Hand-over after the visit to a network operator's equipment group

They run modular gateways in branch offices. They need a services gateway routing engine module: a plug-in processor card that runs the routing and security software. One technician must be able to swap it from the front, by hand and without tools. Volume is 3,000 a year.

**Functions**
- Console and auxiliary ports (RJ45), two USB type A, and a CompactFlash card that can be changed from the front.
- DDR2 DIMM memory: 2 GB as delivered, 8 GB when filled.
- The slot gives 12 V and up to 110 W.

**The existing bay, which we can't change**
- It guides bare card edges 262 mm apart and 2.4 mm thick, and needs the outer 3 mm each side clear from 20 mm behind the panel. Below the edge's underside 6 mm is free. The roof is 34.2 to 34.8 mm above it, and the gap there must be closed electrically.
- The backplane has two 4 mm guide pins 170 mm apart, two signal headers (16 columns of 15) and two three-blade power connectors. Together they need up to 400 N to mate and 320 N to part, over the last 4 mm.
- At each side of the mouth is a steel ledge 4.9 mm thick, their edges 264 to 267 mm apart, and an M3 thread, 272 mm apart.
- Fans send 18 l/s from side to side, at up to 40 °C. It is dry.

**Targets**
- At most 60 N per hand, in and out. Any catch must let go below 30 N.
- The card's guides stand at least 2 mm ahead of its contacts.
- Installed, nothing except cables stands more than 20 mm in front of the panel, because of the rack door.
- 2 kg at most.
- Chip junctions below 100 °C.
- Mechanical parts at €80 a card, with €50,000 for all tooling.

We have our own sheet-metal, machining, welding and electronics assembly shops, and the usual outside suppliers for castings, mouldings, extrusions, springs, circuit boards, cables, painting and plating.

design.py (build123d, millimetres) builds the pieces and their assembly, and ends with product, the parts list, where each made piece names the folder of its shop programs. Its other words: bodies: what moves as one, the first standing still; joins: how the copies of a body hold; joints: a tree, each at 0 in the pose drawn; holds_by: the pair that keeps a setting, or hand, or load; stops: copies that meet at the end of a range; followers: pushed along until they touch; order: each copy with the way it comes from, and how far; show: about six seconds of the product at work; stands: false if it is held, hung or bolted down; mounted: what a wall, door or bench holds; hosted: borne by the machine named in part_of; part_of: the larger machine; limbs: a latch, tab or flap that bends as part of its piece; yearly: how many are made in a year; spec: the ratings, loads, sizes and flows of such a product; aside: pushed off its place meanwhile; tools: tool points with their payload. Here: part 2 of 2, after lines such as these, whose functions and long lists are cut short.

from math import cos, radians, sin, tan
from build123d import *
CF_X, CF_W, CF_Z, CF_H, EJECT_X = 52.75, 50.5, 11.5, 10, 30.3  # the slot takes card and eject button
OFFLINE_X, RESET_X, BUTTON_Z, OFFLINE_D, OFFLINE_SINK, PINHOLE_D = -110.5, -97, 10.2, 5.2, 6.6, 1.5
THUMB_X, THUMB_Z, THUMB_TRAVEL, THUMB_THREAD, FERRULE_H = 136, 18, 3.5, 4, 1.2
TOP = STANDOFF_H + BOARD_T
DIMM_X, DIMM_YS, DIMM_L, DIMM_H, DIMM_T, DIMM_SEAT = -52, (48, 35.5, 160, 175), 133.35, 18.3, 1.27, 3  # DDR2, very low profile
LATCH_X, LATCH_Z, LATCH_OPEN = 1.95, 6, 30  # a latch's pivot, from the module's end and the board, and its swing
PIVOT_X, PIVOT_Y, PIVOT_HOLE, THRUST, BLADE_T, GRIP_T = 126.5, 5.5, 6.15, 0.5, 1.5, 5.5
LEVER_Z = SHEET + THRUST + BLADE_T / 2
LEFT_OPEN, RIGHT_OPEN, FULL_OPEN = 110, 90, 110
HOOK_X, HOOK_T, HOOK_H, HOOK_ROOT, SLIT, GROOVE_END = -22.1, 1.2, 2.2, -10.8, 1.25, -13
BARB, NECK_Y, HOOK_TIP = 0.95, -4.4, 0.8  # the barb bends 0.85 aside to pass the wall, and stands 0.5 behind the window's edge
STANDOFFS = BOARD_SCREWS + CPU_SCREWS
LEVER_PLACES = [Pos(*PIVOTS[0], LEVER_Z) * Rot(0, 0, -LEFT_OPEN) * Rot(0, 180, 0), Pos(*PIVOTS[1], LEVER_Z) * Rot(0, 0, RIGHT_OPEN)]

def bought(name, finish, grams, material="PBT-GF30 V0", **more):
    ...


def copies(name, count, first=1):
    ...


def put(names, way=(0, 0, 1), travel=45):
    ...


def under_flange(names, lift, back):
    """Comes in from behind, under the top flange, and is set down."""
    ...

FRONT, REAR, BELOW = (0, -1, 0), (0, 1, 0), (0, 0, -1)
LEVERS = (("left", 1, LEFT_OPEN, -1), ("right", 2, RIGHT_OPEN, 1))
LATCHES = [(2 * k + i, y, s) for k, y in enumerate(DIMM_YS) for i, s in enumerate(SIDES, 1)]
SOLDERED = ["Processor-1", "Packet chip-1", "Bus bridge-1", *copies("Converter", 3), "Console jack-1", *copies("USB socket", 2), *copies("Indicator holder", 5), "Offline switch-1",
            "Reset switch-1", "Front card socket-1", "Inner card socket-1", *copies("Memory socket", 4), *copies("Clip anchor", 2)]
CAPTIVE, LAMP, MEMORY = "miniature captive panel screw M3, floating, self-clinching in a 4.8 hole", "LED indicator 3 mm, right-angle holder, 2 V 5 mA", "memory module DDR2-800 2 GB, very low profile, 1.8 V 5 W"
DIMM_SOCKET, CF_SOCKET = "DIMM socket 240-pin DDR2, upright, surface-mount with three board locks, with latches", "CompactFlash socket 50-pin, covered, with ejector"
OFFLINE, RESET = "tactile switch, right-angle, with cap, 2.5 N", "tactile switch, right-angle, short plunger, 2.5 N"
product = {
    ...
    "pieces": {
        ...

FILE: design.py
        "Indicator holder": bought(LAMP, "black plastic", 0.3), "LED": bought(LAMP, "grey plastic", 0.1, "PC"),  # LED-1 lights red and the others green
        "Offline switch": bought(OFFLINE, "black plastic", 0.6), "Offline button": bought(OFFLINE, "black plastic", 0.1),
        "Reset switch": bought(RESET, "black plastic", 0.6), "Reset plunger": bought(RESET, "black plastic", 0.1),
        "Front card socket": bought(CF_SOCKET, "#303032 plastic", 12), "Eject button": bought(CF_SOCKET, "black plastic", 0.6),
        "Inner card socket": bought("CompactFlash socket 50-pin, open", "black plastic", 5),
        "Flash card": bought("CompactFlash card type I, 2 GB", "white plastic", 10),

        "Memory socket": bought(DIMM_SOCKET, "black plastic", 10), "Memory latch": bought(DIMM_SOCKET, "#ece6d0 plastic", 0.4, "PA6"),
        "Memory module": bought(MEMORY, "#2c4420 plastic", 8, "FR4"), "Memory chips": bought(MEMORY, "black plastic", 3),
        "Signal connector": bought("backplane connector, right-angle, 16 columns of 15", "#2c2c30 plastic", 28),
        "Power connector": bought("backplane power connector, right-angle, 3 blades of 10 A", "#ddd5b8 plastic", 4),
    },
    "bodies": {"card": [], **{f"{side} lever": [f"Lever blade-{i}", f"Lever grip-{i}"] for side, i, *_ in LEVERS},
               **{f"{side} screw": [f"Thumbscrew-{i}"] for side, i, *_ in LEVERS},
               "offline button": ["Offline button-1"], "reset plunger": ["Reset plunger-1"], "eject button": ["Eject button-1"],
               **{f"latch {i}": [f"Memory latch-{i}"] for i, *_ in LATCHES}},
    "joins": [*[[name, "Carrier-1", "press"] for name in copies("Standoff", len(STANDOFFS)) + copies("Ferrule", 2)],  # clinched: the sheet flows into a groove
              ["Overlay-1", "Carrier-1", "glue"], *[[name, "Carrier-1", "glue"] for name in copies("Finger gasket", 2)],  # adhesive backing
              *[[f"Lever grip-{i}", f"Lever blade-{i}", "overmould"] for i in (1, 2)], *[[name, "Carrier-1", "stake"] for name in copies("Pivot post", 2)],
              *[[name, "Main board-1", "solder"] for name in SOLDERED],
              *[[name, "Main board-1", "solder"] for name in copies("Signal connector", 2) + copies("Power connector", 2)],
              ["Large thermal pad-1", "Processor heat sink-1", "glue"], ["Adhesive thermal pad-1", "Packet heat sink-1", "glue"], ["Adhesive thermal pad-1", "Packet chip-1", "glue"],
              *[[f"Small thermal pad-{i}", f"Converter heat sink-{i}", "glue"] for i in (1, 2, 3)], ["Heat spreader-1", "Bus bridge-1", "glue"],
              *[[name, "Main board-1", "snap"] for name in copies("Push pin", 6)],
              *[[name, "Memory module-1", "solder"] for name in copies("Memory chips", 2)],
              *[[f"LED-{i}", f"Indicator holder-{i}", "press"] for i in range(1, 6)],  # pushed in and held by its bent leads
              ["Memory module-1", "Memory socket-1", "press"], ["Flash card-1", "Inner card socket-1", "press"]],  # gripped by spring contacts
    "joints": [*[{"name": f"{side} lever", "type": "hinge", "on": "card", "moves": f"{side} lever", "at": [s * PIVOT_X, PIVOT_Y, LEVER_Z], "axis": [0, 0, s],
                  "range": [-angle, FULL_OPEN - angle], "holds_by": [f"Wave washer-{i}", f"Lever blade-{i}"]} for side, i, angle, s in LEVERS],
               *[{"name": f"{side} screw", "type": "screw", "on": "card", "moves": f"{side} screw", "at": [s * THUMB_X, 0, THUMB_Z], "axis": REAR, "pitch": 0.5,
                  "range": [0, 720 * THUMB_TRAVEL], "hosted": True} for side, i, angle, s in LEVERS],
               *[{"name": name, "type": "slide", "on": "card", "moves": name, "at": [x, 0, z], "axis": REAR, "range": [0, travel]}
                 for name, x, z, travel in (("offline button", OFFLINE_X, BUTTON_Z, 0.3), ("reset plunger", RESET_X, BUTTON_Z, 0.3), ("eject button", EJECT_X, CF_Z, 4))],
               *[{"name": f"latch {i}", "type": "hinge", "on": "card", "moves": f"latch {i}", "at": [DIMM_X + s * (DIMM_L / 2 + LATCH_X), y, TOP + LATCH_Z], "axis": [0, s, 0],
                  "range": [0, LATCH_OPEN], "holds_by": [f"Memory latch-{i}", f"Memory socket-{(i + 1) // 2}"]} for i, y, s in LATCHES]],
    "limbs": [{"name": f"{side} hook", "of": f"Lever grip-{i}", "box": [[HOOK_X - HOOK_T - 0.6, HOOK_ROOT + 0.5, -GRIP_T], [HOOK_X + BARB, 1.5, GRIP_T]],
               "at": (LEVER_PLACES[i - 1] * Pos(HOOK_X - HOOK_T / 2, HOOK_ROOT)).position, "axis": [0, 0, s], "range": [0, 8]} for side, i, _, s in LEVERS],
    "followers": [{"joint": f"{side} hook", "between": [f"{side} hook", "Carrier-1"], "toward": -1} for side, i, *_ in LEVERS],
    "stops": [{"joint": f"{side} lever", "at": at, "between": pair} for side, i, angle, s in LEVERS
              for at, pair in ((-angle, [f"Lever grip-{i}", "Overlay-1"]), (FULL_OPEN - angle, [f"Lever blade-{i}", "Carrier-1"]))],
    "order": [put(["Carrier-1"]), put(copies("Standoff", len(STANDOFFS)), BELOW, 10), put(["Overlay-1"], FRONT, 10),
              *[put([f"Ferrule-{i}", f"Thumbscrew-{i}"], FRONT, 15) for i in (1, 2)],
              put(["Card shroud-1"], REAR, 30), put(copies("Shroud screw", 2), FRONT, 10),
              put(["Thrust washer-1"], (-1, 0, 0), 20), put(["Thrust washer-2"], (1, 0, 0), 20),
              *[step for _, i, _, s in LEVERS for step in ({"group": f"lever {i}", "steps": [put([f"Lever blade-{i}"]), put([f"Lever grip-{i}"], (-s, 0, 0))]},  # moulded on
                                                   put([f"@lever {i}"], (s, 0, 0), 30), put([f"Wave washer-{i}"], (s, 0, 0), 20))],
              under_flange(copies("Pivot post", 2), 5, 16),
              {"group": "board", "steps": [
                  put(["Main board-1"]), put(["Processor-1", "Packet chip-1", *copies("Converter", 3), "Inner card socket-1"]),
                  put(["Bus bridge-1", "Heat spreader-1"]), put(["Front card socket-1", "Eject button-1"]),
                  put(["Console jack-1", *copies("USB socket", 2), *copies("Clip anchor", 2)]),
                  *[put([f"Indicator holder-{i}", f"LED-{i}"]) for i in range(1, 6)],
                  put(["Offline switch-1", "Offline button-1"]), put(["Reset switch-1", "Reset plunger-1"]),
                  *[put([f"Memory socket-{i}", *copies("Memory latch", 2, 2 * i - 1)]) for i in range(1, 5)],
                  put(["Signal connector-1"]), put(["Signal connector-2"]), put(copies("Power connector", 2)),
                  put(copies("Guide socket", 2)), put(copies("Guide screw", 2), BELOW, 15),
                  put([*copies("Small thermal pad", 3), "Adhesive thermal pad-1"]), put([*copies("Converter heat sink", 3), "Packet heat sink-1"]),
                  put(copies("Pin spring", 6)), put(copies("Push pin", 6)), put(["Sink clip-1"])]},  # the clip's legs are then sprung under the hooks
              {"put": ["@board"], "path": [[0, 6, 0], [0, 0, 1], [0, 14, 0], [0, 0, 45]]},
              put(copies("Board washer", 10)), put(copies("Board screw", 10)),
              put(["Large thermal pad-1"]), put(["Processor heat sink-1"]), put(copies("Sink spring", 4)), put(copies("Sink screw", 4)),
              {**put(["Memory module-1", *copies("Memory chips", 2)]), "aside": {f"Memory latch-{i}": [4 * s, 0, 0] for i, _, s in LATCHES[:2]}},  # swung open
              put(["Flash card-1"], (1, 0, 0)), put(["Finger gasket-1"], REAR, 15), put(["Finger gasket-2"], REAR, 15)],
    "show": [{"move": {"left lever": -LEFT_OPEN, "right lever": -RIGHT_OPEN}, "seconds": 1.6},
             {"move": {"left screw": 720 * THUMB_TRAVEL, "right screw": 720 * THUMB_TRAVEL}, "seconds": 1},
             {"light": True, "seconds": 1}, {"move": {"offline button": 0.3}, "seconds": 0.3}, {"move": {"offline button": 0}, "light": False, "seconds": 0.3},
             {"move": {"left screw": 0, "right screw": 0}, "seconds": 0.8}, {"move": {"left lever": 0, "right lever": 0}, "seconds": 1.4}],
    "spec": {"volts": 12, "watts": 92, "grams": 1600,  # with four memory modules and both USB ports loaded
             "mates": [["Console jack-1", "RJ45 jack"], ["Memory module-1", "DIMM"], ["Thumbscrew-1", "M3"], ["USB socket-1", "USB type A"], ["Front card socket-1", "CompactFlash"]],
             "swap": {"pull": FRONT, "grip": "Lever grip-2", "release": "right lever", "tools": False, "undo": copies("Thumbscrew", 2)},  # both levers together
             "air": {"in": [1, 0, 0], "watts": 87, "rise": 4, "m_s": 2.5},  # 18 l/s through the bay
             "loads": [{"joint": "left lever", "newtons": 50}, {"joint": "right lever", "newtons": 50}]},
}
